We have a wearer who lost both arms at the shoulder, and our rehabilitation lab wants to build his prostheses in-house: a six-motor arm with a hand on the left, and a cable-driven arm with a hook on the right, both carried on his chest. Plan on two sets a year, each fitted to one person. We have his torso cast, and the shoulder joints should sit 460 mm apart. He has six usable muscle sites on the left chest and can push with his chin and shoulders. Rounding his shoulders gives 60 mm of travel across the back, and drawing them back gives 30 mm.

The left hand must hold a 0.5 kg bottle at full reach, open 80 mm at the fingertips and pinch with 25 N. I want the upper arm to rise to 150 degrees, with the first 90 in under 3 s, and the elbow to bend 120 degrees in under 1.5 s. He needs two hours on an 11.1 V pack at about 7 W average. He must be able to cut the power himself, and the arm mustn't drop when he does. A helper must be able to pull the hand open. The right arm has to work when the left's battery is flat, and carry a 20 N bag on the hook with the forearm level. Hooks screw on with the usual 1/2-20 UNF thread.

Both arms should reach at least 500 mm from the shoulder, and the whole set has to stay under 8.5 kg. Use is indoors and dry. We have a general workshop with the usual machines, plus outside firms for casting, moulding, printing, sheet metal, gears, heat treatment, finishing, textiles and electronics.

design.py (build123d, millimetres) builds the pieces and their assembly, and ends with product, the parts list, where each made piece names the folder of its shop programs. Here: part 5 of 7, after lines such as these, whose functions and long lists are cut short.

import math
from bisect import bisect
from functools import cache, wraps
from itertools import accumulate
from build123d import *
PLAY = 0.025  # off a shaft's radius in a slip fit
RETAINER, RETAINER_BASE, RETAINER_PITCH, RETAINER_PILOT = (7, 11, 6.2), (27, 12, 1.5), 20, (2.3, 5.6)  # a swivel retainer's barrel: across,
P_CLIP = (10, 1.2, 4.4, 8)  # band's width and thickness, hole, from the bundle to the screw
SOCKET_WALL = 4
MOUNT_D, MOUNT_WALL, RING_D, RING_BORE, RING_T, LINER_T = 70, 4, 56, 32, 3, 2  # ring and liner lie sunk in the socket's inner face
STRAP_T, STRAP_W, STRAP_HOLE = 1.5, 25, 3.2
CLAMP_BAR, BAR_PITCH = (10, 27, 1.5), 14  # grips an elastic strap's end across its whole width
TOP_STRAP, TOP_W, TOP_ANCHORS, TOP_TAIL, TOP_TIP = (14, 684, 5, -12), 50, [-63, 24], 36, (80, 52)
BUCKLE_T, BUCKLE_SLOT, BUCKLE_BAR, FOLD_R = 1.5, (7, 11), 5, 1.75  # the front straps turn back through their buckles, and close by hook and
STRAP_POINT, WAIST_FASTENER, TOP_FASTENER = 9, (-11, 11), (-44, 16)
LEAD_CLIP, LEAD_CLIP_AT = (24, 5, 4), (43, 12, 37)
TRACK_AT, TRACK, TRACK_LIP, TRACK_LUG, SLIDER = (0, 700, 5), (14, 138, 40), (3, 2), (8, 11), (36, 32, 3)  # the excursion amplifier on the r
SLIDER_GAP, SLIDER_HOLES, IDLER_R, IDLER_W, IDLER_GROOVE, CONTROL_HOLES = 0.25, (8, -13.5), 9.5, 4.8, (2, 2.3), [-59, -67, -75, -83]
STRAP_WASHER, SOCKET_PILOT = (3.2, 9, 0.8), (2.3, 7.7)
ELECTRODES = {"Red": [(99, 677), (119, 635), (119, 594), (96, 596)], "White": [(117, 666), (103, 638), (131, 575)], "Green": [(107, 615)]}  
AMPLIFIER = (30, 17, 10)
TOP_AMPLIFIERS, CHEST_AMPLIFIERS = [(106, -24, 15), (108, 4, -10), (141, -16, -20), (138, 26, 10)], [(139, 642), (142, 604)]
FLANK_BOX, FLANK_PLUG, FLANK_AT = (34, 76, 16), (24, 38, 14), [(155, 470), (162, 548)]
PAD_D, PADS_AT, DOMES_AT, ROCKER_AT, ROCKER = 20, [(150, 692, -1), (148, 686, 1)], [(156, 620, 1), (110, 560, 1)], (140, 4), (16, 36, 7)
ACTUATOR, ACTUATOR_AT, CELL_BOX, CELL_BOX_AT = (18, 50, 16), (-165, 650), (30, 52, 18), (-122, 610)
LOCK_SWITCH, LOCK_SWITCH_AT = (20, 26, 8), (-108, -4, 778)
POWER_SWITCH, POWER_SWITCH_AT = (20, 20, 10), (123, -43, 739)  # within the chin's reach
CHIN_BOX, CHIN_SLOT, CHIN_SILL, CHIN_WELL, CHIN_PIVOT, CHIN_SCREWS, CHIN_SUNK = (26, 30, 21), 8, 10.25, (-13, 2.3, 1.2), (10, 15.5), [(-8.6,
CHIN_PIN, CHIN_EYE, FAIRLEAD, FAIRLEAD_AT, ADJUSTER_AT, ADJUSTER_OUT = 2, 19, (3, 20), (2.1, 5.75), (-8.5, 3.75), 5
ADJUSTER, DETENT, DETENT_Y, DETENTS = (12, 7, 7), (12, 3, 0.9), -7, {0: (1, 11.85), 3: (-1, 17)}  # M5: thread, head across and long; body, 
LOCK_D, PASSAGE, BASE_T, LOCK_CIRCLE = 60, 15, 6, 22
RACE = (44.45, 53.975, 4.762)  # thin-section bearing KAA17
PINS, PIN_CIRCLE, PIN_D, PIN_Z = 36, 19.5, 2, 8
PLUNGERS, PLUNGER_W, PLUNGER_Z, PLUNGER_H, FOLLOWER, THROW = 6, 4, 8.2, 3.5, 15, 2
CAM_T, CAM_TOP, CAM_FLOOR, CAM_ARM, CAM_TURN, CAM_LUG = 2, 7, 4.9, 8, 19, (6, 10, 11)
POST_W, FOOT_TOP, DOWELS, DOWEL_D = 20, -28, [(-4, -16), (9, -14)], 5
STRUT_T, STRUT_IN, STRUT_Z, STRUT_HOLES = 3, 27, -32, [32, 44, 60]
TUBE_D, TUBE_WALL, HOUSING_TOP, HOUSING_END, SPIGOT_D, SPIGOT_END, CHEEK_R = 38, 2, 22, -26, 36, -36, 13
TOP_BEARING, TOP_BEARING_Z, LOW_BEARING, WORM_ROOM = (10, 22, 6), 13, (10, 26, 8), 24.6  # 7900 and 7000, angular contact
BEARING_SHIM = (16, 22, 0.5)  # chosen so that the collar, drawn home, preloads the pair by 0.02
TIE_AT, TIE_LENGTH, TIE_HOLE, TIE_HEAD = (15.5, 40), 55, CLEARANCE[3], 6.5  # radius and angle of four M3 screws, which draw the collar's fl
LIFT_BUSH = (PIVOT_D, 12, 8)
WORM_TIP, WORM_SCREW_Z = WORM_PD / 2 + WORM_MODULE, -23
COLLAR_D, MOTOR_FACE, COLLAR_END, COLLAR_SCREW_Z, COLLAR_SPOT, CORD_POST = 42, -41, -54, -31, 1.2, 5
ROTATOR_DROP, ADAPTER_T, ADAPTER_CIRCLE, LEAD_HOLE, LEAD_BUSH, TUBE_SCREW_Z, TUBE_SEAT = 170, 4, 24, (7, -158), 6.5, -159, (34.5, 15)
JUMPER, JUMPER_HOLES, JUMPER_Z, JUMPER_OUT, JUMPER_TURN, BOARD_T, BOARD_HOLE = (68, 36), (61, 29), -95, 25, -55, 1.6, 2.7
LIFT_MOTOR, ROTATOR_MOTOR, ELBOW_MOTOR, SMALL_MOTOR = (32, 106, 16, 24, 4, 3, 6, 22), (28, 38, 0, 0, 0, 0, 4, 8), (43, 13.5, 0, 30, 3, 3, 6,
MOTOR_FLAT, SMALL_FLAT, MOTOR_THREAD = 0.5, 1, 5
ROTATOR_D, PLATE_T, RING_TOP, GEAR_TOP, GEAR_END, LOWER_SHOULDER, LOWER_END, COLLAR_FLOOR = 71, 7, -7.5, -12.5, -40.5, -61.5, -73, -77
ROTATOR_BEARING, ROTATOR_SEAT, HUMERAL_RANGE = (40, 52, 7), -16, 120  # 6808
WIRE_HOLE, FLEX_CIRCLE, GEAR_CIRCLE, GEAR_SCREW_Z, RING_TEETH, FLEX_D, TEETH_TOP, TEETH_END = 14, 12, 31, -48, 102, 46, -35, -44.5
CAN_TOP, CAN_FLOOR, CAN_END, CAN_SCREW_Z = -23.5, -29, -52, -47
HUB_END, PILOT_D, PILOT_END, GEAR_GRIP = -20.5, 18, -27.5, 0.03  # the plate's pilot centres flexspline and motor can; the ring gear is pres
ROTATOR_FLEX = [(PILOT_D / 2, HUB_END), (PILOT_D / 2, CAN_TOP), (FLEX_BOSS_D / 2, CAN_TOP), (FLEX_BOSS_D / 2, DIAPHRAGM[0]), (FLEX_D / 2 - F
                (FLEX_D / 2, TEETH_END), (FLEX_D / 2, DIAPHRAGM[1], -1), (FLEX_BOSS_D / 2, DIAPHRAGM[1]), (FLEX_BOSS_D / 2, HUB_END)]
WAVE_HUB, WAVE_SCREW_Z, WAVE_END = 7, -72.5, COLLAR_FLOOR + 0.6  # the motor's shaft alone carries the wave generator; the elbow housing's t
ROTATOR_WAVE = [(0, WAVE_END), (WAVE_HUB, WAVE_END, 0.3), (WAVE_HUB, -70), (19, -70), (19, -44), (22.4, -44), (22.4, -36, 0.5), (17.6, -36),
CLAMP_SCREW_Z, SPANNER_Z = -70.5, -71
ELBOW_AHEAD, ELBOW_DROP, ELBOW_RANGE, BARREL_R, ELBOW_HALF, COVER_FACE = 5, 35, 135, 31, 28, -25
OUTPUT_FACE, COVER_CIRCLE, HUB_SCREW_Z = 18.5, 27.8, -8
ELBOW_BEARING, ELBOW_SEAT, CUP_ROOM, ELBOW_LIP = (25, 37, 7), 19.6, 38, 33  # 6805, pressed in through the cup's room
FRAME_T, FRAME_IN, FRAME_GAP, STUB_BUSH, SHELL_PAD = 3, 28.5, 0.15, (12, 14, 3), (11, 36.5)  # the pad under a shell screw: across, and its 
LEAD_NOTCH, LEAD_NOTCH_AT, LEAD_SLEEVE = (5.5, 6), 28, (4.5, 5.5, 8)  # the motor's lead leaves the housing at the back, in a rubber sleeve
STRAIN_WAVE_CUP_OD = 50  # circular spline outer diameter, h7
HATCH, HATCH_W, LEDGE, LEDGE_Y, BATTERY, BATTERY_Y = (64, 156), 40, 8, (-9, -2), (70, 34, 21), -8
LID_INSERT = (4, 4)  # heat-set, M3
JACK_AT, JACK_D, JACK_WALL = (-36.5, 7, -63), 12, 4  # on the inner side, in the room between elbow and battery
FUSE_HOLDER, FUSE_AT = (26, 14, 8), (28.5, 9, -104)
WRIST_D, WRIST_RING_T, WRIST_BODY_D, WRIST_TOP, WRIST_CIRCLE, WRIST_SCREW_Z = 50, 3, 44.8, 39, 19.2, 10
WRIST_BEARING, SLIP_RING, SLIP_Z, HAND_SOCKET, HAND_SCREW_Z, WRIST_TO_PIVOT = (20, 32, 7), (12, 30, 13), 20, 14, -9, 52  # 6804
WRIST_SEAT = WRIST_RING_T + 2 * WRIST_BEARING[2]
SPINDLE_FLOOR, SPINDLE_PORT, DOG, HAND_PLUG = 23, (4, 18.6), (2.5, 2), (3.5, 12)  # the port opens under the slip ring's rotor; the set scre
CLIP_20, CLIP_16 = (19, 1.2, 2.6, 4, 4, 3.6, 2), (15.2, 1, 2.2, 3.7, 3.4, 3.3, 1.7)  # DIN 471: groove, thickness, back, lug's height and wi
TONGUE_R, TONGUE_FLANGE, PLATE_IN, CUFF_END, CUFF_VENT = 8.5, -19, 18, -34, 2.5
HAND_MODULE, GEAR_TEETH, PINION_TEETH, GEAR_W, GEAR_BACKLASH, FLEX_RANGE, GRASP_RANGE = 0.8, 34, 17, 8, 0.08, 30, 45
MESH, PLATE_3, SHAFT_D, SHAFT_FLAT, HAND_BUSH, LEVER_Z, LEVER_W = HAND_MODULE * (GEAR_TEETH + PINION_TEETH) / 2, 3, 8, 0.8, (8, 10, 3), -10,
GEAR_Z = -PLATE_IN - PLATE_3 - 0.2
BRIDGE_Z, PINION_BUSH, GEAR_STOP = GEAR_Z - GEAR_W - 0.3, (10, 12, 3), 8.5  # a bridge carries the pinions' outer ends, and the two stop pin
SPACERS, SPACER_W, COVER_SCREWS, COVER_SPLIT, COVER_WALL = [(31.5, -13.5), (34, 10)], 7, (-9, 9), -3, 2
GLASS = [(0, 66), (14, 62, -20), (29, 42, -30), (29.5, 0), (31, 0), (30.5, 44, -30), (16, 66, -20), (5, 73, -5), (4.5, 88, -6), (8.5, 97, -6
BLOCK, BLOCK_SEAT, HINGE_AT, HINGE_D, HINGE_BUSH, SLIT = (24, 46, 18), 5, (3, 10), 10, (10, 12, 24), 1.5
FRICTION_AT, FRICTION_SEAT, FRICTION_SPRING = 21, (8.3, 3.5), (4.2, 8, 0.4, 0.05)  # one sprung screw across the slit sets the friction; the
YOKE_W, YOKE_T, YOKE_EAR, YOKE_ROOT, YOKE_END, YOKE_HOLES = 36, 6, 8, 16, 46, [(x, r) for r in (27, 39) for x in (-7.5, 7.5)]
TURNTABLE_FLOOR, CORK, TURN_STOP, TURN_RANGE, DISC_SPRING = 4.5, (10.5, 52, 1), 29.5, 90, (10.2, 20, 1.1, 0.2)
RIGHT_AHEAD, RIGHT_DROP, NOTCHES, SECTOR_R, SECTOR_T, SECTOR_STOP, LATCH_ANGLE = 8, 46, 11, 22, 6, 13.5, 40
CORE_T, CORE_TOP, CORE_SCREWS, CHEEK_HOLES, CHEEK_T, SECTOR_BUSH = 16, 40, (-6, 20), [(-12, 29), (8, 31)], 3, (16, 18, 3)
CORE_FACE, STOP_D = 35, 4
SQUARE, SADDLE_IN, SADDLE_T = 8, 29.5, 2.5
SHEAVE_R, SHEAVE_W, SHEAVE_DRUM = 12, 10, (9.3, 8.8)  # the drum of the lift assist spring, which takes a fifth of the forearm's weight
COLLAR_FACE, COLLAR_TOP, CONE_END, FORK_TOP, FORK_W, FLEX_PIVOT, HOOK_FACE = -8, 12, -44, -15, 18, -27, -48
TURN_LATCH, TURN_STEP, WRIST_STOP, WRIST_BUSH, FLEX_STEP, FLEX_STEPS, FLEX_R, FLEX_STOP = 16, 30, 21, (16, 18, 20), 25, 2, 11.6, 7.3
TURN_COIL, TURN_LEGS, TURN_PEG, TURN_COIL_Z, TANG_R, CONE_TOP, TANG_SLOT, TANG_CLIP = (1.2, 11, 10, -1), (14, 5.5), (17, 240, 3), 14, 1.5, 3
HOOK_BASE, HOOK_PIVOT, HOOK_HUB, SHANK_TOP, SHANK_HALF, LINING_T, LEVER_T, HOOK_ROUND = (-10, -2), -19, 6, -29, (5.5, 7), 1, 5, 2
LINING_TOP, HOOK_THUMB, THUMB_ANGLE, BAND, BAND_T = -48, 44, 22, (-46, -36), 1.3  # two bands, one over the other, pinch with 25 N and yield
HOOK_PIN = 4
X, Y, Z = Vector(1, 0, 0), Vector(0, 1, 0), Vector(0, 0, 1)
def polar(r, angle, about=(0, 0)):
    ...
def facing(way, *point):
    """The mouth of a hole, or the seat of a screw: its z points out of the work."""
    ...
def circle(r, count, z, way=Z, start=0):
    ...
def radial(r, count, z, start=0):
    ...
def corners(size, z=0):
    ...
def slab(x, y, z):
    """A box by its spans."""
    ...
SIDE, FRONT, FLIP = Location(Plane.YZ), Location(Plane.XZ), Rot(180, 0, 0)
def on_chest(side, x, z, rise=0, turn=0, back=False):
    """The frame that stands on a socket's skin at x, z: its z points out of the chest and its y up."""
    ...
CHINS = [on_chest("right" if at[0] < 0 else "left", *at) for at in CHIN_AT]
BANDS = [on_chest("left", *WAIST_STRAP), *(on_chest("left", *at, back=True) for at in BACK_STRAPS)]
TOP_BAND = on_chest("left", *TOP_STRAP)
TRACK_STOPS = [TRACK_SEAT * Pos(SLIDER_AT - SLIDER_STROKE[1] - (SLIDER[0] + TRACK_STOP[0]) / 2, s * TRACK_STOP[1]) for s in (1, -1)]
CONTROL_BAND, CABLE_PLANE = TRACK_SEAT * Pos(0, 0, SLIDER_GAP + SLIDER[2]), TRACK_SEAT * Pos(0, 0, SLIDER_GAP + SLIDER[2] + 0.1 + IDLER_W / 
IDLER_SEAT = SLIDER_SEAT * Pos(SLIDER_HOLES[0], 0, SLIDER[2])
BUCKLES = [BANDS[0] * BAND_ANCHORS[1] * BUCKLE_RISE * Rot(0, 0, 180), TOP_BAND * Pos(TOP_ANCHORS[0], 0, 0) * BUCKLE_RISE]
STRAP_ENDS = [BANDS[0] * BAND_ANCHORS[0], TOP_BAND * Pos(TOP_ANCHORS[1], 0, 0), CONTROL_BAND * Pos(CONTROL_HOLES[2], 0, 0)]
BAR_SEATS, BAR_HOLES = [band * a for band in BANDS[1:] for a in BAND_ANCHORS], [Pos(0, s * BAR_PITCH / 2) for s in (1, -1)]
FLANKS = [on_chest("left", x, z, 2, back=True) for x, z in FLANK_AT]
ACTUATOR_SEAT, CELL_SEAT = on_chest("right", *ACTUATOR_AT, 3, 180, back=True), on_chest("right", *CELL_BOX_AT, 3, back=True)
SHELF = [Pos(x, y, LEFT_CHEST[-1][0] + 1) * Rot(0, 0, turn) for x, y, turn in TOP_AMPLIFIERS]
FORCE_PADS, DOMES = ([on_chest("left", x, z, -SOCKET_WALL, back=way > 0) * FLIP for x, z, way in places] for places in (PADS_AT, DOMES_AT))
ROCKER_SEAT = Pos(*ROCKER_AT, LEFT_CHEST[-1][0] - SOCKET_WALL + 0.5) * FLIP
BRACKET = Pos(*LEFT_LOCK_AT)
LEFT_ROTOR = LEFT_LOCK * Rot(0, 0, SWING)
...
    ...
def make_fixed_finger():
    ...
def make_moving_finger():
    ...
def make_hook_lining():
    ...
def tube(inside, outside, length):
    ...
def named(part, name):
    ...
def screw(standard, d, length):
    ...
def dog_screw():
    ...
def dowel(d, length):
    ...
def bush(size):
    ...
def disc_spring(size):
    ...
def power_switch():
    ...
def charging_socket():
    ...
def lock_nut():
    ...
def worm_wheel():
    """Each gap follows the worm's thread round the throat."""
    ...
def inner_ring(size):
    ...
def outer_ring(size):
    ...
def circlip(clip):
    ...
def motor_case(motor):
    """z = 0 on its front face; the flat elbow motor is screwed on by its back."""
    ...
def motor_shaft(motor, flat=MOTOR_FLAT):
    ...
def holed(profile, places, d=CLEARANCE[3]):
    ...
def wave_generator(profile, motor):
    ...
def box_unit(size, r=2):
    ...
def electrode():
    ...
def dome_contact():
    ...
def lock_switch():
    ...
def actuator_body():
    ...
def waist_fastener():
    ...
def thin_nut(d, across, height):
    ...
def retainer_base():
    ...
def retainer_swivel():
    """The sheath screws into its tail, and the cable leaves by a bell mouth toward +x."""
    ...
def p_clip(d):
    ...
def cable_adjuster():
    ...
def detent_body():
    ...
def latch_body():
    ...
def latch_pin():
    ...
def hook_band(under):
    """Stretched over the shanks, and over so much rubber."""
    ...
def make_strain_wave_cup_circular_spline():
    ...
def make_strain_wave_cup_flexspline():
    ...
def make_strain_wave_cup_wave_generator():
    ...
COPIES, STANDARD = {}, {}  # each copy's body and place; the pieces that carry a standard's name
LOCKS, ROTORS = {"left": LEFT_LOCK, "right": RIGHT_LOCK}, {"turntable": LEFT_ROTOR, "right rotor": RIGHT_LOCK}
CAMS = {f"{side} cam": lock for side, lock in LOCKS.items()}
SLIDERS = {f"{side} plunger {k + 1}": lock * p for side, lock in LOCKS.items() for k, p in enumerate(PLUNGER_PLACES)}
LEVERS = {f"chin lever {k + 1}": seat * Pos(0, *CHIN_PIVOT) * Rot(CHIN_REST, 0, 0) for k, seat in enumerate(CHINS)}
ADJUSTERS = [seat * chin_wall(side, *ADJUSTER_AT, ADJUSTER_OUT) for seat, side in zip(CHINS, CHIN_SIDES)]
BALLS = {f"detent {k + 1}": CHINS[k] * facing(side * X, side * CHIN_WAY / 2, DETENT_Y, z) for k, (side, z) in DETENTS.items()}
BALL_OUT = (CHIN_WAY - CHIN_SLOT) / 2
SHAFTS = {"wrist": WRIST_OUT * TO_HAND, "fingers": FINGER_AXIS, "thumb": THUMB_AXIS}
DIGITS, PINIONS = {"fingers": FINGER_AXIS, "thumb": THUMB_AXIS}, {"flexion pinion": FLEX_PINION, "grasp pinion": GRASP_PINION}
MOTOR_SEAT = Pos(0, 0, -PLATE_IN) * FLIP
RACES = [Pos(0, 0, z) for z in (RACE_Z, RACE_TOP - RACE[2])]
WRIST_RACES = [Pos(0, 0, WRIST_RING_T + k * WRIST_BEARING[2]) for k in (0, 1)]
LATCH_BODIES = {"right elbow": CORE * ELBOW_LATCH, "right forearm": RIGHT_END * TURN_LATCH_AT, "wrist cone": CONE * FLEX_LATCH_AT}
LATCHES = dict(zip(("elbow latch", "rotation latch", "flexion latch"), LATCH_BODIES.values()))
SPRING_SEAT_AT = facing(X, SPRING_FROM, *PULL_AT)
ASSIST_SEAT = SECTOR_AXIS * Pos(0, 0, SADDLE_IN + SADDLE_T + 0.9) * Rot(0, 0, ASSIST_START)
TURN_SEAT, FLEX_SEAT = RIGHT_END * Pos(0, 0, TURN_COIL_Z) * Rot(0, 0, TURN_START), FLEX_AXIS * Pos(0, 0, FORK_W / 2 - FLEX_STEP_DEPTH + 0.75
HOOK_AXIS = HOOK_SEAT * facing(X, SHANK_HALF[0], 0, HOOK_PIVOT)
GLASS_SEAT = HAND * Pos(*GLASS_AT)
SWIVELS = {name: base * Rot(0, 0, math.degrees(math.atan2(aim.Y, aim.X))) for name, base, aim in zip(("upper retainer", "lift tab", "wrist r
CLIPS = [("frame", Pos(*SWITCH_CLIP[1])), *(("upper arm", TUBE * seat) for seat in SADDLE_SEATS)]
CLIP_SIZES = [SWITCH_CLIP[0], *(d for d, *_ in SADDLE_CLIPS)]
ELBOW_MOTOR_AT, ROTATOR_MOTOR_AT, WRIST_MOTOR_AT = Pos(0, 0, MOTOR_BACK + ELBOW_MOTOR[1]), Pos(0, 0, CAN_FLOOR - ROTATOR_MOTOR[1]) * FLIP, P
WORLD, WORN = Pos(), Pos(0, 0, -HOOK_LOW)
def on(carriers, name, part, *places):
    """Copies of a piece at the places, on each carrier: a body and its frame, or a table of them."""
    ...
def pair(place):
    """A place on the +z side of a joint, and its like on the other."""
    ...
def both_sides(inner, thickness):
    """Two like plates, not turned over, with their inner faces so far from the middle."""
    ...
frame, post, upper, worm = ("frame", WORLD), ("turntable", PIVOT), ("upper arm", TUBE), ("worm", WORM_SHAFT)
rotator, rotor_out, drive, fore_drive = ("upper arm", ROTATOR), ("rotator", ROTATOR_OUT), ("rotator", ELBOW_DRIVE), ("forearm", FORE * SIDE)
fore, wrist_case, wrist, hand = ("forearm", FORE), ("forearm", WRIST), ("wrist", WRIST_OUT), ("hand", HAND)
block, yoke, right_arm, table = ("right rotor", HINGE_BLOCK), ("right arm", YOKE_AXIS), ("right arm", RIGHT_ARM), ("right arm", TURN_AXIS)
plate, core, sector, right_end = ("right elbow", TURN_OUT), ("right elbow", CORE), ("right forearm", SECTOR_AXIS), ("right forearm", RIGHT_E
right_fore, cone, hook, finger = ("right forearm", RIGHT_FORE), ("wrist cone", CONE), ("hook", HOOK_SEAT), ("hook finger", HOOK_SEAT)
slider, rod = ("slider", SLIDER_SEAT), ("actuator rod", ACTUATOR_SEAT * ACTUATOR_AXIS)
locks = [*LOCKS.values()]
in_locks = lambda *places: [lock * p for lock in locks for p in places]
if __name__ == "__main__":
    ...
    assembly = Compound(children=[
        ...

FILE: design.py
        *on(frame, "Lead clip", box_unit(LEAD_CLIP), CLIP_SEAT),  # Lead clip
        *on(frame, "Waist strap", make_waist_strap(), BANDS[0]),  # Waist strap
        *on(frame, "Elastic strap", make_elastic_strap(), *BANDS[1:]),  # Elastic strap
        *on(frame, "Clamp bar", make_clamp_bar(), *moved(BAR_SEATS, -STRAP_T)),  # Clamp bar
        *on(frame, "Top strap", make_top_strap(), TOP_BAND),  # Top strap
        *on(("slider", CONTROL_BAND), "Control strap", make_control_strap()),  # Control strap
        *on(frame, "Waist fastener", waist_fastener(), BANDS[0]),  # Waist fastener
        *on(frame, "Top fastener", slab(TOP_FASTENER, (-TOP_W / 2, TOP_W / 2), (STRAP_T, TOP_FACE - STRAP_T)), TOP_BAND),  # Top fastener
        *on(frame, "Buckle", make_buckle(), BUCKLES[0]),  # Buckle
        *on(frame, "Top buckle", make_top_buckle(), BUCKLES[1]),  # Top buckle
        *on(frame, "Strap washer", tube(*STRAP_WASHER), *moved(STRAP_ENDS, -STRAP_T)),  # Strap washer
        *on(frame, "Strap screw", screw("TAPPING", 2.9, 9.5), *moved(STRAP_ENDS, -STRAP_T - STRAP_WASHER[2]), *moved(BUCKLES, -BUCKLE_T)),  # Strap screw
        *on(frame, "Bar screw", screw("TAPPING", 2.9, 9.5), *(seat * p for seat in moved(BAR_SEATS, -STRAP_T - CLAMP_BAR[2]) for p in BAR_HOLES)),  # Bar screw
        *on(frame, "Track stop screw", screw("TAPPING", 2.9, 6.5), *TRACK_STOPS),  # Track stop screw
        *on(slider, "Harness slider", make_harness_slider()),  # Harness slider
        *on(("harness pulley", IDLER_SEAT), "Harness pulley", make_harness_pulley(), Pos(0, 0, 0.1)),  # Harness pulley
        *on(("slider", IDLER_SEAT), "Pulley screw", plain([(0, -3), (2, -3, 0.4), (2, 0), (2.48, 0), (2.48, 5), (4.5, 5), (4.5, 7.5, -1), (0, 7.5)])),  # Pulley screw
        *on(slider, "Slider washer", tube(*STRAP_WASHER), Pos(SLIDER_HOLES[1], 0, SLIDER[2] + STRAP_T)),  # Slider washer
        *on(slider, "Slider screw", screw("ISO7380", 3, 5), Pos(SLIDER_HOLES[1], 0, SLIDER[2] + STRAP_T + STRAP_WASHER[2])),  # Slider screw
        *on(frame, "Red electrode", electrode(), *(on_chest("left", x, z, -SOCKET_WALL) for x, z in ELECTRODES["Red"])),  # Red electrode
        *on(frame, "White electrode", electrode(), *(on_chest("left", x, z, -SOCKET_WALL) for x, z in ELECTRODES["White"])),  # White electrode
        *on(frame, "Green electrode", electrode(), *(on_chest("left", x, z, -SOCKET_WALL) for x, z in ELECTRODES["Green"])),  # Green electrode
        *on(frame, "Amplifier", box_unit(AMPLIFIER), *SHELF),  # Amplifier
        *on(frame, "Chest amplifier", box_unit((20, 13, 8)), *(on_chest("left", x, z, -SOCKET_WALL, 60) for x, z in CHEST_AMPLIFIERS)),  # Chest amplifier
        *on(frame, "Filter box", box_unit(FLANK_BOX, 5), FLANKS[0]),  # Filter box
        *on(frame, "Test connector", box_unit(FLANK_PLUG), FLANKS[1]),  # Test connector
        *on(frame, "Force pad", box_unit((PAD_D, PAD_D, 2), PAD_D / 2 - 0.1), *moved(FORCE_PADS, 0.5)),  # Force pad
        *on(frame, "Dome contact", dome_contact(), *moved(DOMES, 0.5)),  # Dome contact
        *on(frame, "Rocker", box_unit(ROCKER), ROCKER_SEAT),  # Rocker
        *on(frame, "Lock switch", lock_switch(), Pos(*LOCK_SWITCH_AT)),  # Lock switch
        *on(frame, "Lock battery", box_unit(CELL_BOX), CELL_SEAT),  # Lock battery
        *on(frame, "Lock actuator", actuator_body(), ACTUATOR_SEAT),  # Lock actuator
        *on(rod, "Actuator rod", plain([(0, -20), (3.5, -20), (3.5, 14, 0.5), (0, 14)])),  # Actuator rod
        *on(frame, "Power switch", power_switch(), Pos(*POWER_SWITCH_AT)),  # Power switch
        *on(frame, "Chin housing", make_chin_housing(), *CHINS),  # Chin housing
        *on(LEVERS, "Chin lever", make_chin_lever()),  # Chin lever
        *on(frame, "Chin pin", dowel(CHIN_PIN, 20), *(c * facing(X, -10, *CHIN_PIVOT) for c in CHINS)),  # Chin pin
        *on(frame, "Fairlead pin", dowel(*FAIRLEAD), *(c * p for c in CHINS for p in moved(FAIRLEADS, FAIRLEAD[1]))),  # Fairlead pin
        *on(frame, "Cable adjuster", cable_adjuster(), *ADJUSTERS),  # Cable adjuster
        *on(frame, "Adjuster nut", named(thin_nut(5, 8, 2.5), "ISO4035 M5"), *moved(ADJUSTERS, ADJUSTER_OUT)),  # Adjuster nut
        *on(frame, "Detent body", detent_body(), *BALLS.values()),  # Detent body
        *on(BALLS, "Detent ball", Solid.make_sphere(DETENT[1] / 2), Pos(0, 0, DETENT[1] / 2 - BALL_OUT)),  # Detent ball
        *on(frame, "Chin screw", screw("TAPPING", 2.9, 25), *(c * Pos(x, y, CHIN_BOX[2] - CHIN_SUNK) for c in CHINS for x, y in CHIN_SCREWS)),  # Chin screw
        *on(frame, "Mounting ring", make_mounting_ring(), *(MOUNTS[side] * Pos(0, 0, -MOUNT_WALL - RING_T) for side in LOCKS)),  # Mounting ring
        *on(frame, "Mounting screw", screw("ISO10642", 4, 12), *(MOUNTS[side] * p for side in LOCKS for p in circle(LOCK_CIRCLE, 4, -MOUNT_WALL - RING_T, -Z))),  # Mounting screw
        *on(frame, "Mount liner", make_mount_liner(), *(MOUNTS[side] * Pos(0, 0, -MOUNT_WALL - RING_T) for side in LOCKS)),  # Mount liner
        *on(frame, "Bracket", make_bracket(), BRACKET),  # Bracket
        *on(("frame", BRACKET), "Bracket screw", screw("ISO7380", 4, 10), *BRACKET_SCREWS),  # Bracket screw

        *on(frame, "Lock base", make_lock_base(), *locks),  # Lock base
        *on(frame, "Lock stator", make_lock_stator(), *locks),  # Lock stator
        *on(frame, "Stator screw", screw("ISO10642", 3, 10), *in_locks(*STATOR_SCREWS)),  # Stator screw
        *on(frame, "Plunger guide", make_plunger_guide(), *locks),  # Plunger guide
        *on(frame, "Lock cap", make_lock_cap(), *locks),  # Lock cap
        *on(frame, "Lock bearing outer ring", outer_ring(RACE), *in_locks(*RACES)),  # Lock bearing outer ring
        *on(frame, "Lock spring", make_lock_spring(), *in_locks(SPRING_SEAT_AT)),  # Lock spring
        *on(CAMS, "Cam ring", make_cam_ring()),  # Cam ring
        *on(SLIDERS, "Plunger", make_plunger()),  # Plunger
        *on(SLIDERS, "Follower pin", dowel(PIN_D, 6), Pos(FOLLOWER, 0, CAM_FLOOR + 0.3)),  # Follower pin
        *on(("turntable", LEFT_ROTOR), "Lock rotor", make_lock_rotor()),  # Lock rotor
        *on(("right rotor", RIGHT_LOCK), "Swing rotor", make_swing_rotor()),  # Swing rotor
        *on(ROTORS, "Lock pin", dowel(PIN_D, 8), *circle(PIN_CIRCLE, PINS, PIN_Z, Z, 180 / PINS)),  # Lock pin
        *on(ROTORS, "Lock bearing inner ring", inner_ring(RACE), *RACES),  # Lock bearing inner ring

        *on(post, "Wheel post", make_wheel_post()),  # Wheel post
        *on(post, "Post screw", screw("ISO4762", 4, 16), *POST_SCREWS),  # Post screw
        *on(post, "Worm wheel", worm_wheel(), SIDE),  # Worm wheel
        *on(post, "Wheel dowel", dowel(DOWEL_D, POST_W), *(facing(X, -POST_W / 2, *p) for p in DOWELS)),  # Wheel dowel
        *on(post, "Pivot pin", make_pivot_pin(), SIDE),  # Pivot pin
        *on(post, "Cord pulley", make_cord_pulley(), *(SIDE * p for p in pair(Pos(0, 0, TUBE_D / 2 + 0.2)))),  # Cord pulley
        *on(post, "Strut", make_strut(), *(SIDE * p for p in both_sides(STRUT_IN, STRUT_T))),  # Strut
        *on(post, "Strut spacer", tube(3.2, 6, STRUT_IN - POST_W / 2), *(facing(s * X, s * POST_W / 2, y, STRUT_Z) for s in (1, -1) for y in STRUT_HOLES)),  # Strut spacer
        *on(post, "Strut screw", screw("ISO4762", 3, 25), *(facing(s * X, s * (STRUT_IN + STRUT_T), y, STRUT_Z) for s in (1, -1) for y in STRUT_HOLES)),  # Strut screw
        *on(post, "Pivot screw", screw("ISO7380", 4, 10), *(SIDE * p for p in pair(Pos(0, 0, STRUT_IN + STRUT_T)))),  # Pivot screw
        *on(("upper arm", UPPER_ARM), "Worm housing", make_worm_housing()),  # Worm housing
        *on(("upper arm", UPPER_ARM), "Lift bush", bush(LIFT_BUSH), *(SIDE * p for p in pair(Pos(0, 0, TUBE_D / 2 - LIFT_BUSH[2])))),  # Lift bush
        *on(upper, "Top bearing outer ring", outer_ring(TOP_BEARING), Pos(0, 0, TOP_BEARING_Z)),  # Top bearing outer ring
        *on(upper, "Bearing shim", tube(*BEARING_SHIM), Pos(0, 0, TOP_BEARING_Z + TOP_BEARING[2])),  # Bearing shim
        *on(upper, "Low bearing outer ring", outer_ring(LOW_BEARING), Pos(0, 0, SPIGOT_END)),  # Low bearing outer ring
        *on(upper, "Motor collar", make_motor_collar()),  # Motor collar
        *on(upper, "Tie screw", screw("ISO4762", 3, TIE_LENGTH), *TIE_SCREWS),  # Tie screw
        *on(upper, "Collar screw", screw("ISO7380", 3, 6), *moved(COLLAR_SCREWS[2:], COLLAR_SPOT)),  # Collar screw
        *on(upper, "Cord post", tube(3.2, 6, CORD_POST), *moved(COLLAR_SCREWS[:2], COLLAR_SPOT)),  # Cord post
        *on(upper, "Cord washer", tube(*STRAP_WASHER), *moved(COLLAR_SCREWS[:2], COLLAR_SPOT - CORD_POST)),  # Cord washer
        *on(upper, "Cord screw", screw("ISO7380", 3, 12), *moved(COLLAR_SCREWS[:2], COLLAR_SPOT - CORD_POST - STRAP_WASHER[2])),  # Cord screw
        *on(upper, "Lift motor", motor_case(LIFT_MOTOR), Pos(0, 0, MOTOR_FACE)),  # Lift motor
        *on(upper, "Lift motor screw", screw("ISO10642", 3, 10), *motor_holes(LIFT_MOTOR, SPIGOT_END, Z)),  # Lift motor screw
        *on(worm, "Lift motor shaft", motor_shaft(LIFT_MOTOR), Pos(0, 0, MOTOR_FACE)),  # Lift motor shaft
        *on(worm, "Worm", make_worm()),  # Worm
        *on(worm, "Worm set screw", screw("ISO4026", 4, 5), *radial(LIFT_MOTOR[6] / 2 - MOTOR_FLAT + 5, 1, WORM_SCREW_Z)),  # Worm set screw
        *on(worm, "Top bearing inner ring", inner_ring(TOP_BEARING), Pos(0, 0, TOP_BEARING_Z)),  # Top bearing inner ring
        *on(worm, "Low bearing inner ring", inner_ring(LOW_BEARING), Pos(0, 0, SPIGOT_END)),  # Low bearing inner ring
        *on(upper, "Humeral tube", make_humeral_tube()),  # Humeral tube
        *on(upper, "Tube screw", screw("ISO7380", 3, 6), *TUBE_SCREWS),  # Tube screw
        *on(upper, "Lead bush", tube(LEAD_HOLE[0] - 1.8, LEAD_HOLE[0] + 0.08, LEAD_BUSH), *radial(TUBE_D / 2 + 0.4 - LEAD_BUSH, 1, LEAD_HOLE[1], JUMPER_TURN), Pos(0, 0, -ROTATOR_DROP - 2.2)),  # Lead bush
        *on(upper, "Board saddle", make_board_saddle()),  # Board saddle
        *on(upper, "Jumper board", make_jumper_board(), JUMPER_SEAT),  # Jumper board
        *on(upper, "Jumper screw", screw("TAPPING", 2.2, 6.5), *(JUMPER_SEAT * p for p in corners(JUMPER_HOLES, BOARD_T))),  # Jumper screw
        *on(CLIPS[0], "Switch cable clip", p_clip(CLIP_SIZES[0])),  # Switch cable clip
        *on(CLIPS[1], "Socket loom clip", p_clip(CLIP_SIZES[1])),  # Socket loom clip
        *on(CLIPS[2], "Elbow loom clip", p_clip(CLIP_SIZES[2])),  # Elbow loom clip
        *(washer for clip in CLIPS for washer in on(clip, "Clip washer", tube(*STRAP_WASHER), Pos(0, 0, 2 * P_CLIP[1]))),  # Clip washer
        *(head for clip in CLIPS for head in on(clip, "Clip screw", screw("TAPPING", 2.9, 9.5), Pos(0, 0, 2 * P_CLIP[1] + STRAP_WASHER[2]))),  # Clip screw

        *on(rotator, "Rotator adapter", make_rotator_adapter()),  # Rotator adapter

        *on(rotator, "Adapter screw", screw("ISO7380", 4, 10), *ADAPTER_SCREWS),  # Adapter screw
        *on(rotator, "Rotator plate", make_rotator_plate()),  # Rotator plate
        *on(rotator, "Flexspline screw", screw("ISO4762", 3, 25), *FLEX_SCREWS),  # Flexspline screw
        *on(rotator, "Rotator bearing inner ring", inner_ring(ROTATOR_BEARING), Pos(0, 0, ROTATOR_SEAT)),  # Rotator bearing inner ring
        *on(rotator, "Bearing nut", make_bearing_nut()),  # Bearing nut
        *on(rotator, "Rotator flexspline", holed(ROTATOR_FLEX, circle(FLEX_CIRCLE, 6, HUB_END))),  # Rotator flexspline
        *on(rotator, "Motor can", make_motor_can()),  # Motor can
        *on(rotator, "Can set screw", screw("ISO4026", 3, 3), *radial(17, 2, CAN_SCREW_Z)),  # Can set screw
        *on(rotator, "Rotator motor", motor_case(ROTATOR_MOTOR), ROTATOR_MOTOR_AT),  # Rotator motor
        *on(("rotator wave", ROTATOR), "Rotator motor shaft", motor_shaft(ROTATOR_MOTOR), ROTATOR_MOTOR_AT),  # Rotator motor shaft
        *on(("rotator wave", ROTATOR), "Rotator wave generator", wave_generator(ROTATOR_WAVE, ROTATOR_MOTOR)),  # Rotator wave generator
        *on(("rotator wave", ROTATOR), "Wave set screw", screw("ISO4026", 3, 5), *radial(ROTATOR_MOTOR[6] / 2 - MOTOR_FLAT + 5, 1, WAVE_SCREW_Z)),  # Wave set screw
        *on(rotor_out, "Rotator bearing outer ring", outer_ring(ROTATOR_BEARING), Pos(0, 0, ROTATOR_SEAT)),  # Rotator bearing outer ring
        *on(rotor_out, "Upper ring", make_upper_ring()),  # Upper ring
        *on(rotor_out, "Rotator stop pin", dowel(3, 8), Pos(0, GEAR_CIRCLE, GEAR_TOP)),  # Rotator stop pin
        *on(rotor_out, "Ring gear", make_ring_gear()),  # Ring gear
        *on(rotor_out, "Ring gear screw", screw("ISO10642", 3, 20), *GEAR_SCREWS),  # Ring gear screw
        *on(rotor_out, "Lower ring", make_lower_ring()),  # Lower ring
        *on(rotor_out, "Lower ring screw", screw("ISO10642", 3, 10), *LOWER_SCREWS),  # Lower ring screw
        *on(rotor_out, "Clamp collar", make_clamp_collar()),  # Clamp collar
        *on(rotor_out, "Clamp set screw", screw("ISO4026", 3, 5), *radial(35.8, 1, CLAMP_SCREW_Z, 90)),  # Clamp set screw
        *on(rotor_out, "Neck plate", make_neck_plate()),  # Neck plate
        *on(rotor_out, "Neck dowel", dowel(3, 8), *moved(NECK_PINS, LOWER_END - COLLAR_FLOOR)),  # Neck dowel
        *on(rotor_out, "Neck screw", screw("ISO10642", 4, 10), *NECK_SCREWS),  # Neck screw

        *on(drive, "Elbow housing", make_elbow_housing()),  # Elbow housing
        *on(drive, "Elbow bearing outer ring", outer_ring(ELBOW_BEARING), Pos(0, 0, ELBOW_SEAT)),  # Elbow bearing outer ring
        *on(drive, "Elbow circular spline", make_strain_wave_cup_circular_spline(), FLIP),  # Elbow circular spline
        *on(drive, "Spline screw", screw("ISO7380", 3, 12), *SPLINE_SCREWS),  # Spline screw
        *on(drive, "Elbow cover", make_elbow_cover()),  # Elbow cover
        *on(drive, "Elbow cover screw", screw("ISO10642", 2.5, 8), *COVER_SCREWS_AT),  # Elbow cover screw
        *on(drive, "Lead sleeve", tube(*LEAD_SLEEVE), *radial(STRAIN_WAVE_CUP_OD / 2, 1, COVER_FACE + LEAD_NOTCH[1] / 2, LEAD_NOTCH_AT)),  # Lead sleeve
        *on(drive, "Elbow motor", motor_case(ELBOW_MOTOR), ELBOW_MOTOR_AT),  # Elbow motor
        *on(drive, "Elbow motor screw", screw("ISO10642", 3, 8), *motor_holes(ELBOW_MOTOR, -ELBOW_HALF, -Z)),  # Elbow motor screw
        *on(("elbow wave", ELBOW_DRIVE), "Elbow motor shaft", motor_shaft(ELBOW_MOTOR), ELBOW_MOTOR_AT),  # Elbow motor shaft
        *on(("elbow wave", ELBOW_DRIVE), "Elbow wave generator", make_strain_wave_cup_wave_generator(), FLIP),  # Elbow wave generator
        *on(("elbow wave", ELBOW_DRIVE), "Hub set screw", screw("ISO4026", 3, 4), facing(X, 7 - MOTOR_FLAT, 0, HUB_SCREW_Z), facing(Y, 0, 7, HUB_SCREW_Z)),  # Hub set screw
        *on(fore_drive, "Elbow bearing inner ring", inner_ring(ELBOW_BEARING), Pos(0, 0, ELBOW_SEAT)),  # Elbow bearing inner ring
        *on(fore_drive, "Elbow flexspline", make_strain_wave_cup_flexspline(), FLIP),  # Elbow flexspline
        *on(fore_drive, "Clamp ring", make_clamp_ring()),  # Clamp ring
        *on(fore_drive, "Output hub", make_output_hub()),  # Output hub
        *on(fore_drive, "Drive frame", make_drive_frame(), Pos(0, 0, FRAME_IN)),  # Drive frame
        *on(fore_drive, "Output screw", screw("ISO10642", 3, 20), *OUTPUT_SCREWS),  # Output screw
        *on(fore_drive, "Idle frame", make_idle_frame(), Pos(0, 0, -FRAME_IN - FRAME_T)),  # Idle frame
        *on(fore_drive, "Stub bush", bush(STUB_BUSH), Pos(0, 0, -FRAME_IN - FRAME_T)),  # Stub bush
        *on(fore, "Forearm shell", make_forearm_shell()),  # Forearm shell
        *on(fore, "Shell screw", screw("ISO10642", 4, 8), *SHELL_SCREWS),  # Shell screw
        *on(fore, "Battery lid", make_battery_lid()),  # Battery lid
        *on(fore, "Lid insert", named(plain([(1.5, -LID_INSERT[1]), (LID_INSERT[0] / 2, -LID_INSERT[1]), (LID_INSERT[0] / 2, 0), (1.5, 0)]), "INSERT M3x4"), *moved(LID_SCREWS, 3)),  # Lid insert
        *on(fore, "Lid screw", screw("ISO7380", 3, 8), *LID_SCREWS),  # Lid screw
        *on(fore, "Battery", box_unit(BATTERY, 3), Location(Plane((0, BATTERY_Y, -sum(HATCH) / 2), x_dir=Z, z_dir=Y))),  # Battery
        *on(fore, "Main board", make_main_board(), MAIN_SEAT),  # Main board
        *on(fore, "Wrist board", make_wrist_board(), WRIST_SEAT_AT),  # Wrist board
        *on(fore, "Board screw", screw("TAPPING", 2.2, 6.5), *moved(BOARD_SCREWS, -BOARD_T)),  # Board screw
        *on(fore, "Charging socket", charging_socket(), JACK_SEAT),  # Charging socket
        *on(fore, "Socket nut", thin_nut(JACK_D, JACK_D + 2, 2), *moved([JACK_SEAT], JACK_WALL + 2)),  # Socket nut
        *on(fore, "Pack fuse", box_unit(FUSE_HOLDER), FUSE_SEAT),  # Pack fuse
        *on(fore, "Loom grip", make_loom_grip(), GRIP_SEAT),  # Loom grip

        *on(wrist_case, "Wrist housing", make_wrist_housing()),  # Wrist housing
        *on(wrist_case, "Wrist screw", screw("ISO10642", 3, 6), *WRIST_SCREWS),  # Wrist screw
        *on(wrist_case, "Wrist ring", make_wrist_ring()),  # Wrist ring
        *on(wrist_case, "Wrist ring screw", screw("ISO10642", 2.5, 8), *RING_SCREWS),  # Wrist ring screw
        *on(wrist_case, "Wrist motor", motor_case(SMALL_MOTOR), WRIST_MOTOR_AT * FLIP),  # Wrist motor
        *on(wrist_case, "Wrist motor screw", screw("ISO10642", 2.5, 8), *motor_holes(SMALL_MOTOR, WRIST_TOP - 3, -Z)),  # Wrist motor screw
        *on(wrist_case, "Wrist bearing outer ring", outer_ring(WRIST_BEARING), *WRIST_RACES),  # Wrist bearing outer ring
        *on(wrist_case, "Slip ring stator", tube(20.1, *SLIP_RING[1:]), Pos(0, 0, SLIP_Z)),  # Slip ring stator
        *on(wrist_case, "Slip ring set screw", screw("ISO4026", 3, 6), *radial(SLIP_RING[1] / 2 + 6, 1, SLIP_Z + 6)),  # Slip ring set screw
        *on(wrist, "Wrist motor shaft", motor_shaft(SMALL_MOTOR, SMALL_FLAT), WRIST_MOTOR_AT * FLIP),  # Wrist motor shaft
        *on(wrist, "Wrist spindle", make_wrist_spindle()),  # Wrist spindle
        *on(wrist, "Wrist bearing inner ring", inner_ring(WRIST_BEARING), *WRIST_RACES),  # Wrist bearing inner ring
        *on(wrist, "Spindle circlip", circlip(CLIP_20), Pos(0, 0, WRIST_SEAT + 0.1)),  # Spindle circlip
        *on(wrist, "Slip ring rotor", tube(SLIP_RING[0], 20, SLIP_RING[2]), Pos(0, 0, SLIP_Z)),  # Slip ring rotor
        *on(wrist, "Hand set screw", dog_screw(), *moved(HAND_SCREWS, PLAY)),  # Hand set screw
        *on(wrist, "Coaxial socket", tube(HAND_PLUG[0] + 0.05, 7.9, HAND_PLUG[1]), Pos(0, 0, -3)),  # Coaxial socket
        *on(wrist, "Coaxial plug", plain([(0, -10), (2.45, -10), (2.45, 0), (HAND_PLUG[0] / 2, 0), (HAND_PLUG[0] / 2, HAND_PLUG[1], 0.8), (0, HAND_PLUG[1])]), Pos(0, 0, -4)),  # Coaxial plug
        *on(wrist, "Wrist tongue", make_wrist_tongue()),  # Wrist tongue
        *on(wrist, "Wrist cuff", make_wrist_cuff()),  # Wrist cuff

        *on(hand, "Motor plate", make_motor_plate()),  # Motor plate
        *on(hand, "Side plate", make_side_plate()),  # Side plate
        *on(hand, "Hand spacer", make_hand_spacer(), *(Pos(*at) for at in SPACERS)),  # Hand spacer
        *on(hand, "Spacer screw", screw("ISO10642", 3, 8), *SPACER_SCREWS),  # Spacer screw
        *on(hand, "Gear bridge", make_gear_bridge()),  # Gear bridge
        *on(hand, "Bridge screw", screw("ISO10642", 3, 20), *BRIDGE_SCREWS),  # Bridge screw
        *on(hand, "Pinion bush", bush(PINION_BUSH), *(Pos(*at, BRIDGE_Z - PLATE_3) for at in (FLEX_MOTOR, GRASP_MOTOR))),  # Pinion bush
        *on(hand, "Hand stop pin", dowel(3, 14), *(facing(-Z, *at, -PLATE_IN - 0.2) for at in HAND_STOPS)),  # Hand stop pin
        *on(hand, "Hand bush", bush(HAND_BUSH), *(Pos(*at) * side for side in pair(Pos(0, 0, PLATE_IN))[::-1] for at in HAND_PIVOTS)),  # Hand bush
        *on(hand, "Flexion motor", motor_case(SMALL_MOTOR), Pos(*FLEX_MOTOR) * MOTOR_SEAT * Rot(0, 0, 90)),  # Flexion motor
        *on(hand, "Grasp motor", motor_case(SMALL_MOTOR), Pos(*GRASP_MOTOR) * MOTOR_SEAT * Rot(0, 0, 90)),  # Grasp motor
        *on(hand, "Hand motor screw", screw("ISO10642", 2.5, 8), *HAND_MOTOR_SCREWS),  # Hand motor screw
        *on(("flexion pinion", FLEX_PINION), "Flexion motor shaft", motor_shaft(SMALL_MOTOR, SMALL_FLAT), MOTOR_SEAT),  # Flexion motor shaft
        *on(("grasp pinion", GRASP_PINION), "Grasp motor shaft", motor_shaft(SMALL_MOTOR, SMALL_FLAT), MOTOR_SEAT),  # Grasp motor shaft
        *on(PINIONS, "Hand pinion", make_hand_pinion(), Pos(0, 0, GEAR_Z - GEAR_W)),  # Hand pinion
        *on(SHAFTS, "Hand shaft", make_hand_shaft()),  # Hand shaft
        *on(SHAFTS, "Hand gear", make_hand_gear(), Pos(0, 0, GEAR_Z - GEAR_W)),  # Hand gear
        *on(SHAFTS, "Gear washer", named(tube(4.3, 9, 0.8), "ISO7089 M4"), facing(-Z, 0, 0, GEAR_Z - GEAR_W)),  # Gear washer
        *on(SHAFTS, "Gear screw", screw("ISO7380", 4, 8), facing(-Z, 0, 0, GEAR_Z - GEAR_W - 0.8)),  # Gear screw
        *on(SHAFTS, "Cross pin", dowel(3, 16), facing(Y, 0, -8, LEVER_Z)),  # Cross pin
        *on(DIGITS, "Digit lever", make_digit_lever()),  # Digit lever
        *on(("fingers", FINGER_AXIS), "Fingers", make_fingers()),  # Fingers
        *on(("thumb", THUMB_AXIS), "Thumb", make_thumb()),  # Thumb
        *on({body: at * digit_screw(back) for (body, at), back in zip(DIGITS.items(), (-1, 1))}, "Digit screw", screw("ISO10642", 3, 12)),  # Digit screw
        *on(hand, "Hand back", make_hand_back()),  # Hand back
        *on(hand, "Hand palm", make_hand_palm()),  # Hand palm
        *on(hand, "Hand cover screw", screw("ISO10642", 2.5, 12), *COVER_SEATS),  # Hand cover screw
        *on(("glass", GLASS_SEAT), "Glass", plain(GLASS)),  # Glass

        *on(block, "Hinge block", make_hinge_block()),  # Hinge block
        *on(("right arm", HINGE_BLOCK), "Hinge bush", tube(*HINGE_BUSH), facing(X, -BLOCK[0] / 2, *HINGE_AT)),  # Hinge bush
        *on(block, "Block screw", screw("ISO4762", 4, 12), *BLOCK_SCREWS),  # Block screw
        *on(block, "Friction spring", disc_spring(FRICTION_SPRING), *FRICTION_SPRINGS),  # Friction spring
        *on(block, "Friction screw", screw("ISO7380", 4, 12), *moved(FRICTION_SPRINGS[1:], -sum(FRICTION_SPRING[2:]))),  # Friction screw
        *on(yoke, "Yoke", make_yoke()),  # Yoke
        *on(yoke, "Hinge axle", make_hinge_axle()),  # Hinge axle
        *on(yoke, "Axle pin", dowel(3, 2 * YOKE_EAR), *moved(AXLE_PINS, 2 * YOKE_EAR)),  # Axle pin
        *on(yoke, "Humeral plate", make_humeral_plate()),  # Humeral plate
        *on(yoke, "Yoke screw", screw("ISO7380", 3, 10), *YOKE_SCREWS),  # Yoke screw
        *on(right_arm, "Upper shell", make_upper_shell()),  # Upper shell
        *on(right_arm, "Upper shell screw", screw("ISO10642", 4, 16), *STRIP_SCREWS),  # Upper shell screw
        *on(table, "Turntable", make_turntable()),  # Turntable
        *on(plate, "Friction washer", make_friction_washer(), Pos(0, 0, -CORK[2])),  # Friction washer
        *on(plate, "Elbow plate", make_elbow_plate()),  # Elbow plate
        *on(plate, "Turntable stop pin", dowel(3, 8), Pos(TURN_STOP, 0, -6)),  # Turntable stop pin
        *on(plate, "Disc spring", disc_spring(DISC_SPRING), Pos(0, 0, TURNTABLE_FLOOR)),  # Disc spring
        *on(plate, "Turntable nut", lock_nut(), Pos(0, 0, TURNTABLE_FLOOR + sum(DISC_SPRING[2:]))),  # Turntable nut
        *on(plate, "Plate screw", screw("ISO10642", 4, 12), *PLATE_SCREWS),  # Plate screw
        *on(core, "Elbow core", make_elbow_core()),  # Elbow core
        *on(core, "Elbow cheek", make_elbow_cheek(), *both_sides(CORE_T / 2, CHEEK_T)),  # Elbow cheek
        *on(core, "Sector bush", bush(SECTOR_BUSH), *both_sides(CORE_T / 2, CHEEK_T)),  # Sector bush
        *on(core, "Cheek screw", screw("ISO7380", 3, 10), *CHEEK_SCREWS),  # Cheek screw
        *on(core, "Sector stop pin", dowel(STOP_D, 22), Pos(0, SECTOR_STOP, -11)),  # Sector stop pin
        *on(("right elbow", RIGHT_AXIS), "Elbow cap", make_elbow_cap()),  # Elbow cap
        *on(LATCH_BODIES, "Latch body", latch_body()),  # Latch body
        *on(LATCHES, "Latch pin", latch_pin()),  # Latch pin
        *on(sector, "Lock sector", make_lock_sector()),  # Lock sector
        *on(sector, "Elbow axle", make_elbow_axle()),  # Elbow axle
        *on(sector, "Axle sleeve", make_axle_sleeve(), *pair(WORLD)),  # Axle sleeve
        *on(sector, "Saddle strap", make_saddle_strap(), *both_sides(SADDLE_IN, SADDLE_T)),  # Saddle strap
        *on(("right forearm", ASSIST_SEAT), "Assist spring", make_assist_spring()),  # Assist spring
        *on(sector, "Elbow sheave", make_elbow_sheave(), Pos(0, 0, SADDLE_IN + SADDLE_T)),  # Elbow sheave
        *on(sector, "Sheave screw", screw("ISO7380", 4, 16), Pos(0, 0, SADDLE_IN + SADDLE_T + SHEAVE_W)),  # Sheave screw
        *on(sector, "Axle washer", tube(4.3, 12, 1), facing(-Z, 0, 0, -SADDLE_IN - SADDLE_T)),  # Axle washer
        *on(sector, "Axle screw", screw("ISO7380", 4, 8), facing(-Z, 0, 0, -SADDLE_IN - SADDLE_T - 1)),  # Axle screw
        *on(right_fore, "Right forearm", make_right_forearm()),  # Right forearm
        *on(right_arm, "Retainer base", retainer_base(), UPPER_BASE),  # Retainer base
        *on(right_fore, "Retainer base", retainer_base(), TAB_BASE, WRIST_BASE),  # Retainer base
        *on(SWIVELS, "Retainer swivel", retainer_swivel()),  # Retainer swivel
        *on(right_arm, "Retainer screw", screw("TAPPING", 2.9, 6.5), *(UPPER_BASE * p for p in moved(BASE_HOLES, -RETAINER_BASE[2]))),  # Retainer screw
        *on(right_fore, "Retainer screw", screw("TAPPING", 2.9, 6.5), *(base * p for base in (TAB_BASE, WRIST_BASE) for p in moved(BASE_HOLES, -RETAINER_BASE[2]))),  # Retainer screw
        *on(right_end, "Wrist collar", make_wrist_collar()),  # Wrist collar
        *on(right_end, "Right wrist screw", screw("ISO10642", 3, 6), *RIGHT_WRIST_SCREWS),  # Right wrist screw
        *on(right_end, "Wrist bush", bush(WRIST_BUSH), Pos(0, 0, COLLAR_FACE)),  # Wrist bush
        *on(cone, "Rotation stop pin", dowel(PIN_D, 8), Pos(0, -WRIST_STOP, COLLAR_FACE - 5.6)),  # Rotation stop pin
        *on(cone, "Wrist cone", make_wrist_cone()),  # Wrist cone
        *on(cone, "Cable guide", make_cable_guide(), ON_CONE),  # Cable guide
        *on(cone, "Cone circlip", circlip(CLIP_16), *(Pos(0, 0, z + 0.1) for z in (COLLAR_TOP, TANG_CLIP))),  # Cone circlip
        *on(right_end, "Anchor pin", dowel(TURN_PEG[2], 8), Pos(*polar(*TURN_PEG[:2]), COLLAR_TOP - 4)),  # Anchor pin
        *on(("right forearm", TURN_SEAT), "Rotation spring", make_rotation_spring()),  # Rotation spring
        *on(("hook", FLEX_SEAT), "Flexion spring", make_flexion_spring()),  # Flexion spring
        *on(cone, "Flexion pin", dowel(5, 36), facing(Y, 0, -18, FLEX_PIVOT)),  # Flexion pin
        *on(cone, "Flexion stop pin", dowel(PIN_D, 10), facing(Y, -FLEX_STOP, FORK_W / 2 - 2.5, FLEX_PIVOT)),  # Flexion stop pin
        *on(("hook", FLEX_AXIS), "Flexion block", make_flexion_block()),  # Flexion block
        *on(hook, "Hook stud", make_hook_stud()),  # Hook stud
        *on(hook, "Fixed finger", make_fixed_finger()),  # Fixed finger
        *on(("hook", HOOK_AXIS), "Hook pivot", plain([(0, -11), (1.5, -11, 0.3), (1.5, -8.05), (HOOK_PIN / 2 - 0.02, -8.05), (HOOK_PIN / 2 - 0.02, 0), (3.5, 0), (3.5, 2.5, -1), (0, 2.5)])),  # Hook pivot
        *on(hook, "Hook lining", make_hook_lining(), FRONT * Pos(0, 0, -LINING_T)),  # Hook lining
        *on(finger, "Hook lining", make_hook_lining(), FRONT),  # Hook lining
        *on(finger, "Moving finger", make_moving_finger()),  # Moving finger
        *on(hook, "Hook band", hook_band(0)),  # Hook band
        *on(hook, "Outer band", hook_band(BAND_T)),  # Outer band
    ])

    ALU, HARD, STEEL, TAN, PALE, GLOVE, WEBBING = "aluminium 6061-T6", "aluminium 7075-T6", "stainless steel 303", "#dca862 plastic", "#d6ccd4 plastic", "#e0ac58 plastic", "#f3f0e4 plastic"
    GOLD, BLACK, BRIGHT = "#c9a227 anodised aluminium", "#1c1c1e anodised aluminium", "aluminium"
    # All screws in metal, the latch bodies, the lock caps, the rotator's bearing nut and the hook's stud go in with medium thread lock.
    pieces = {name: {"bought": standard, **({"material": "stainless steel", "finish": "stainless steel"} if "dowel" in standard else {})} for name, standard in STANDARD.items()}
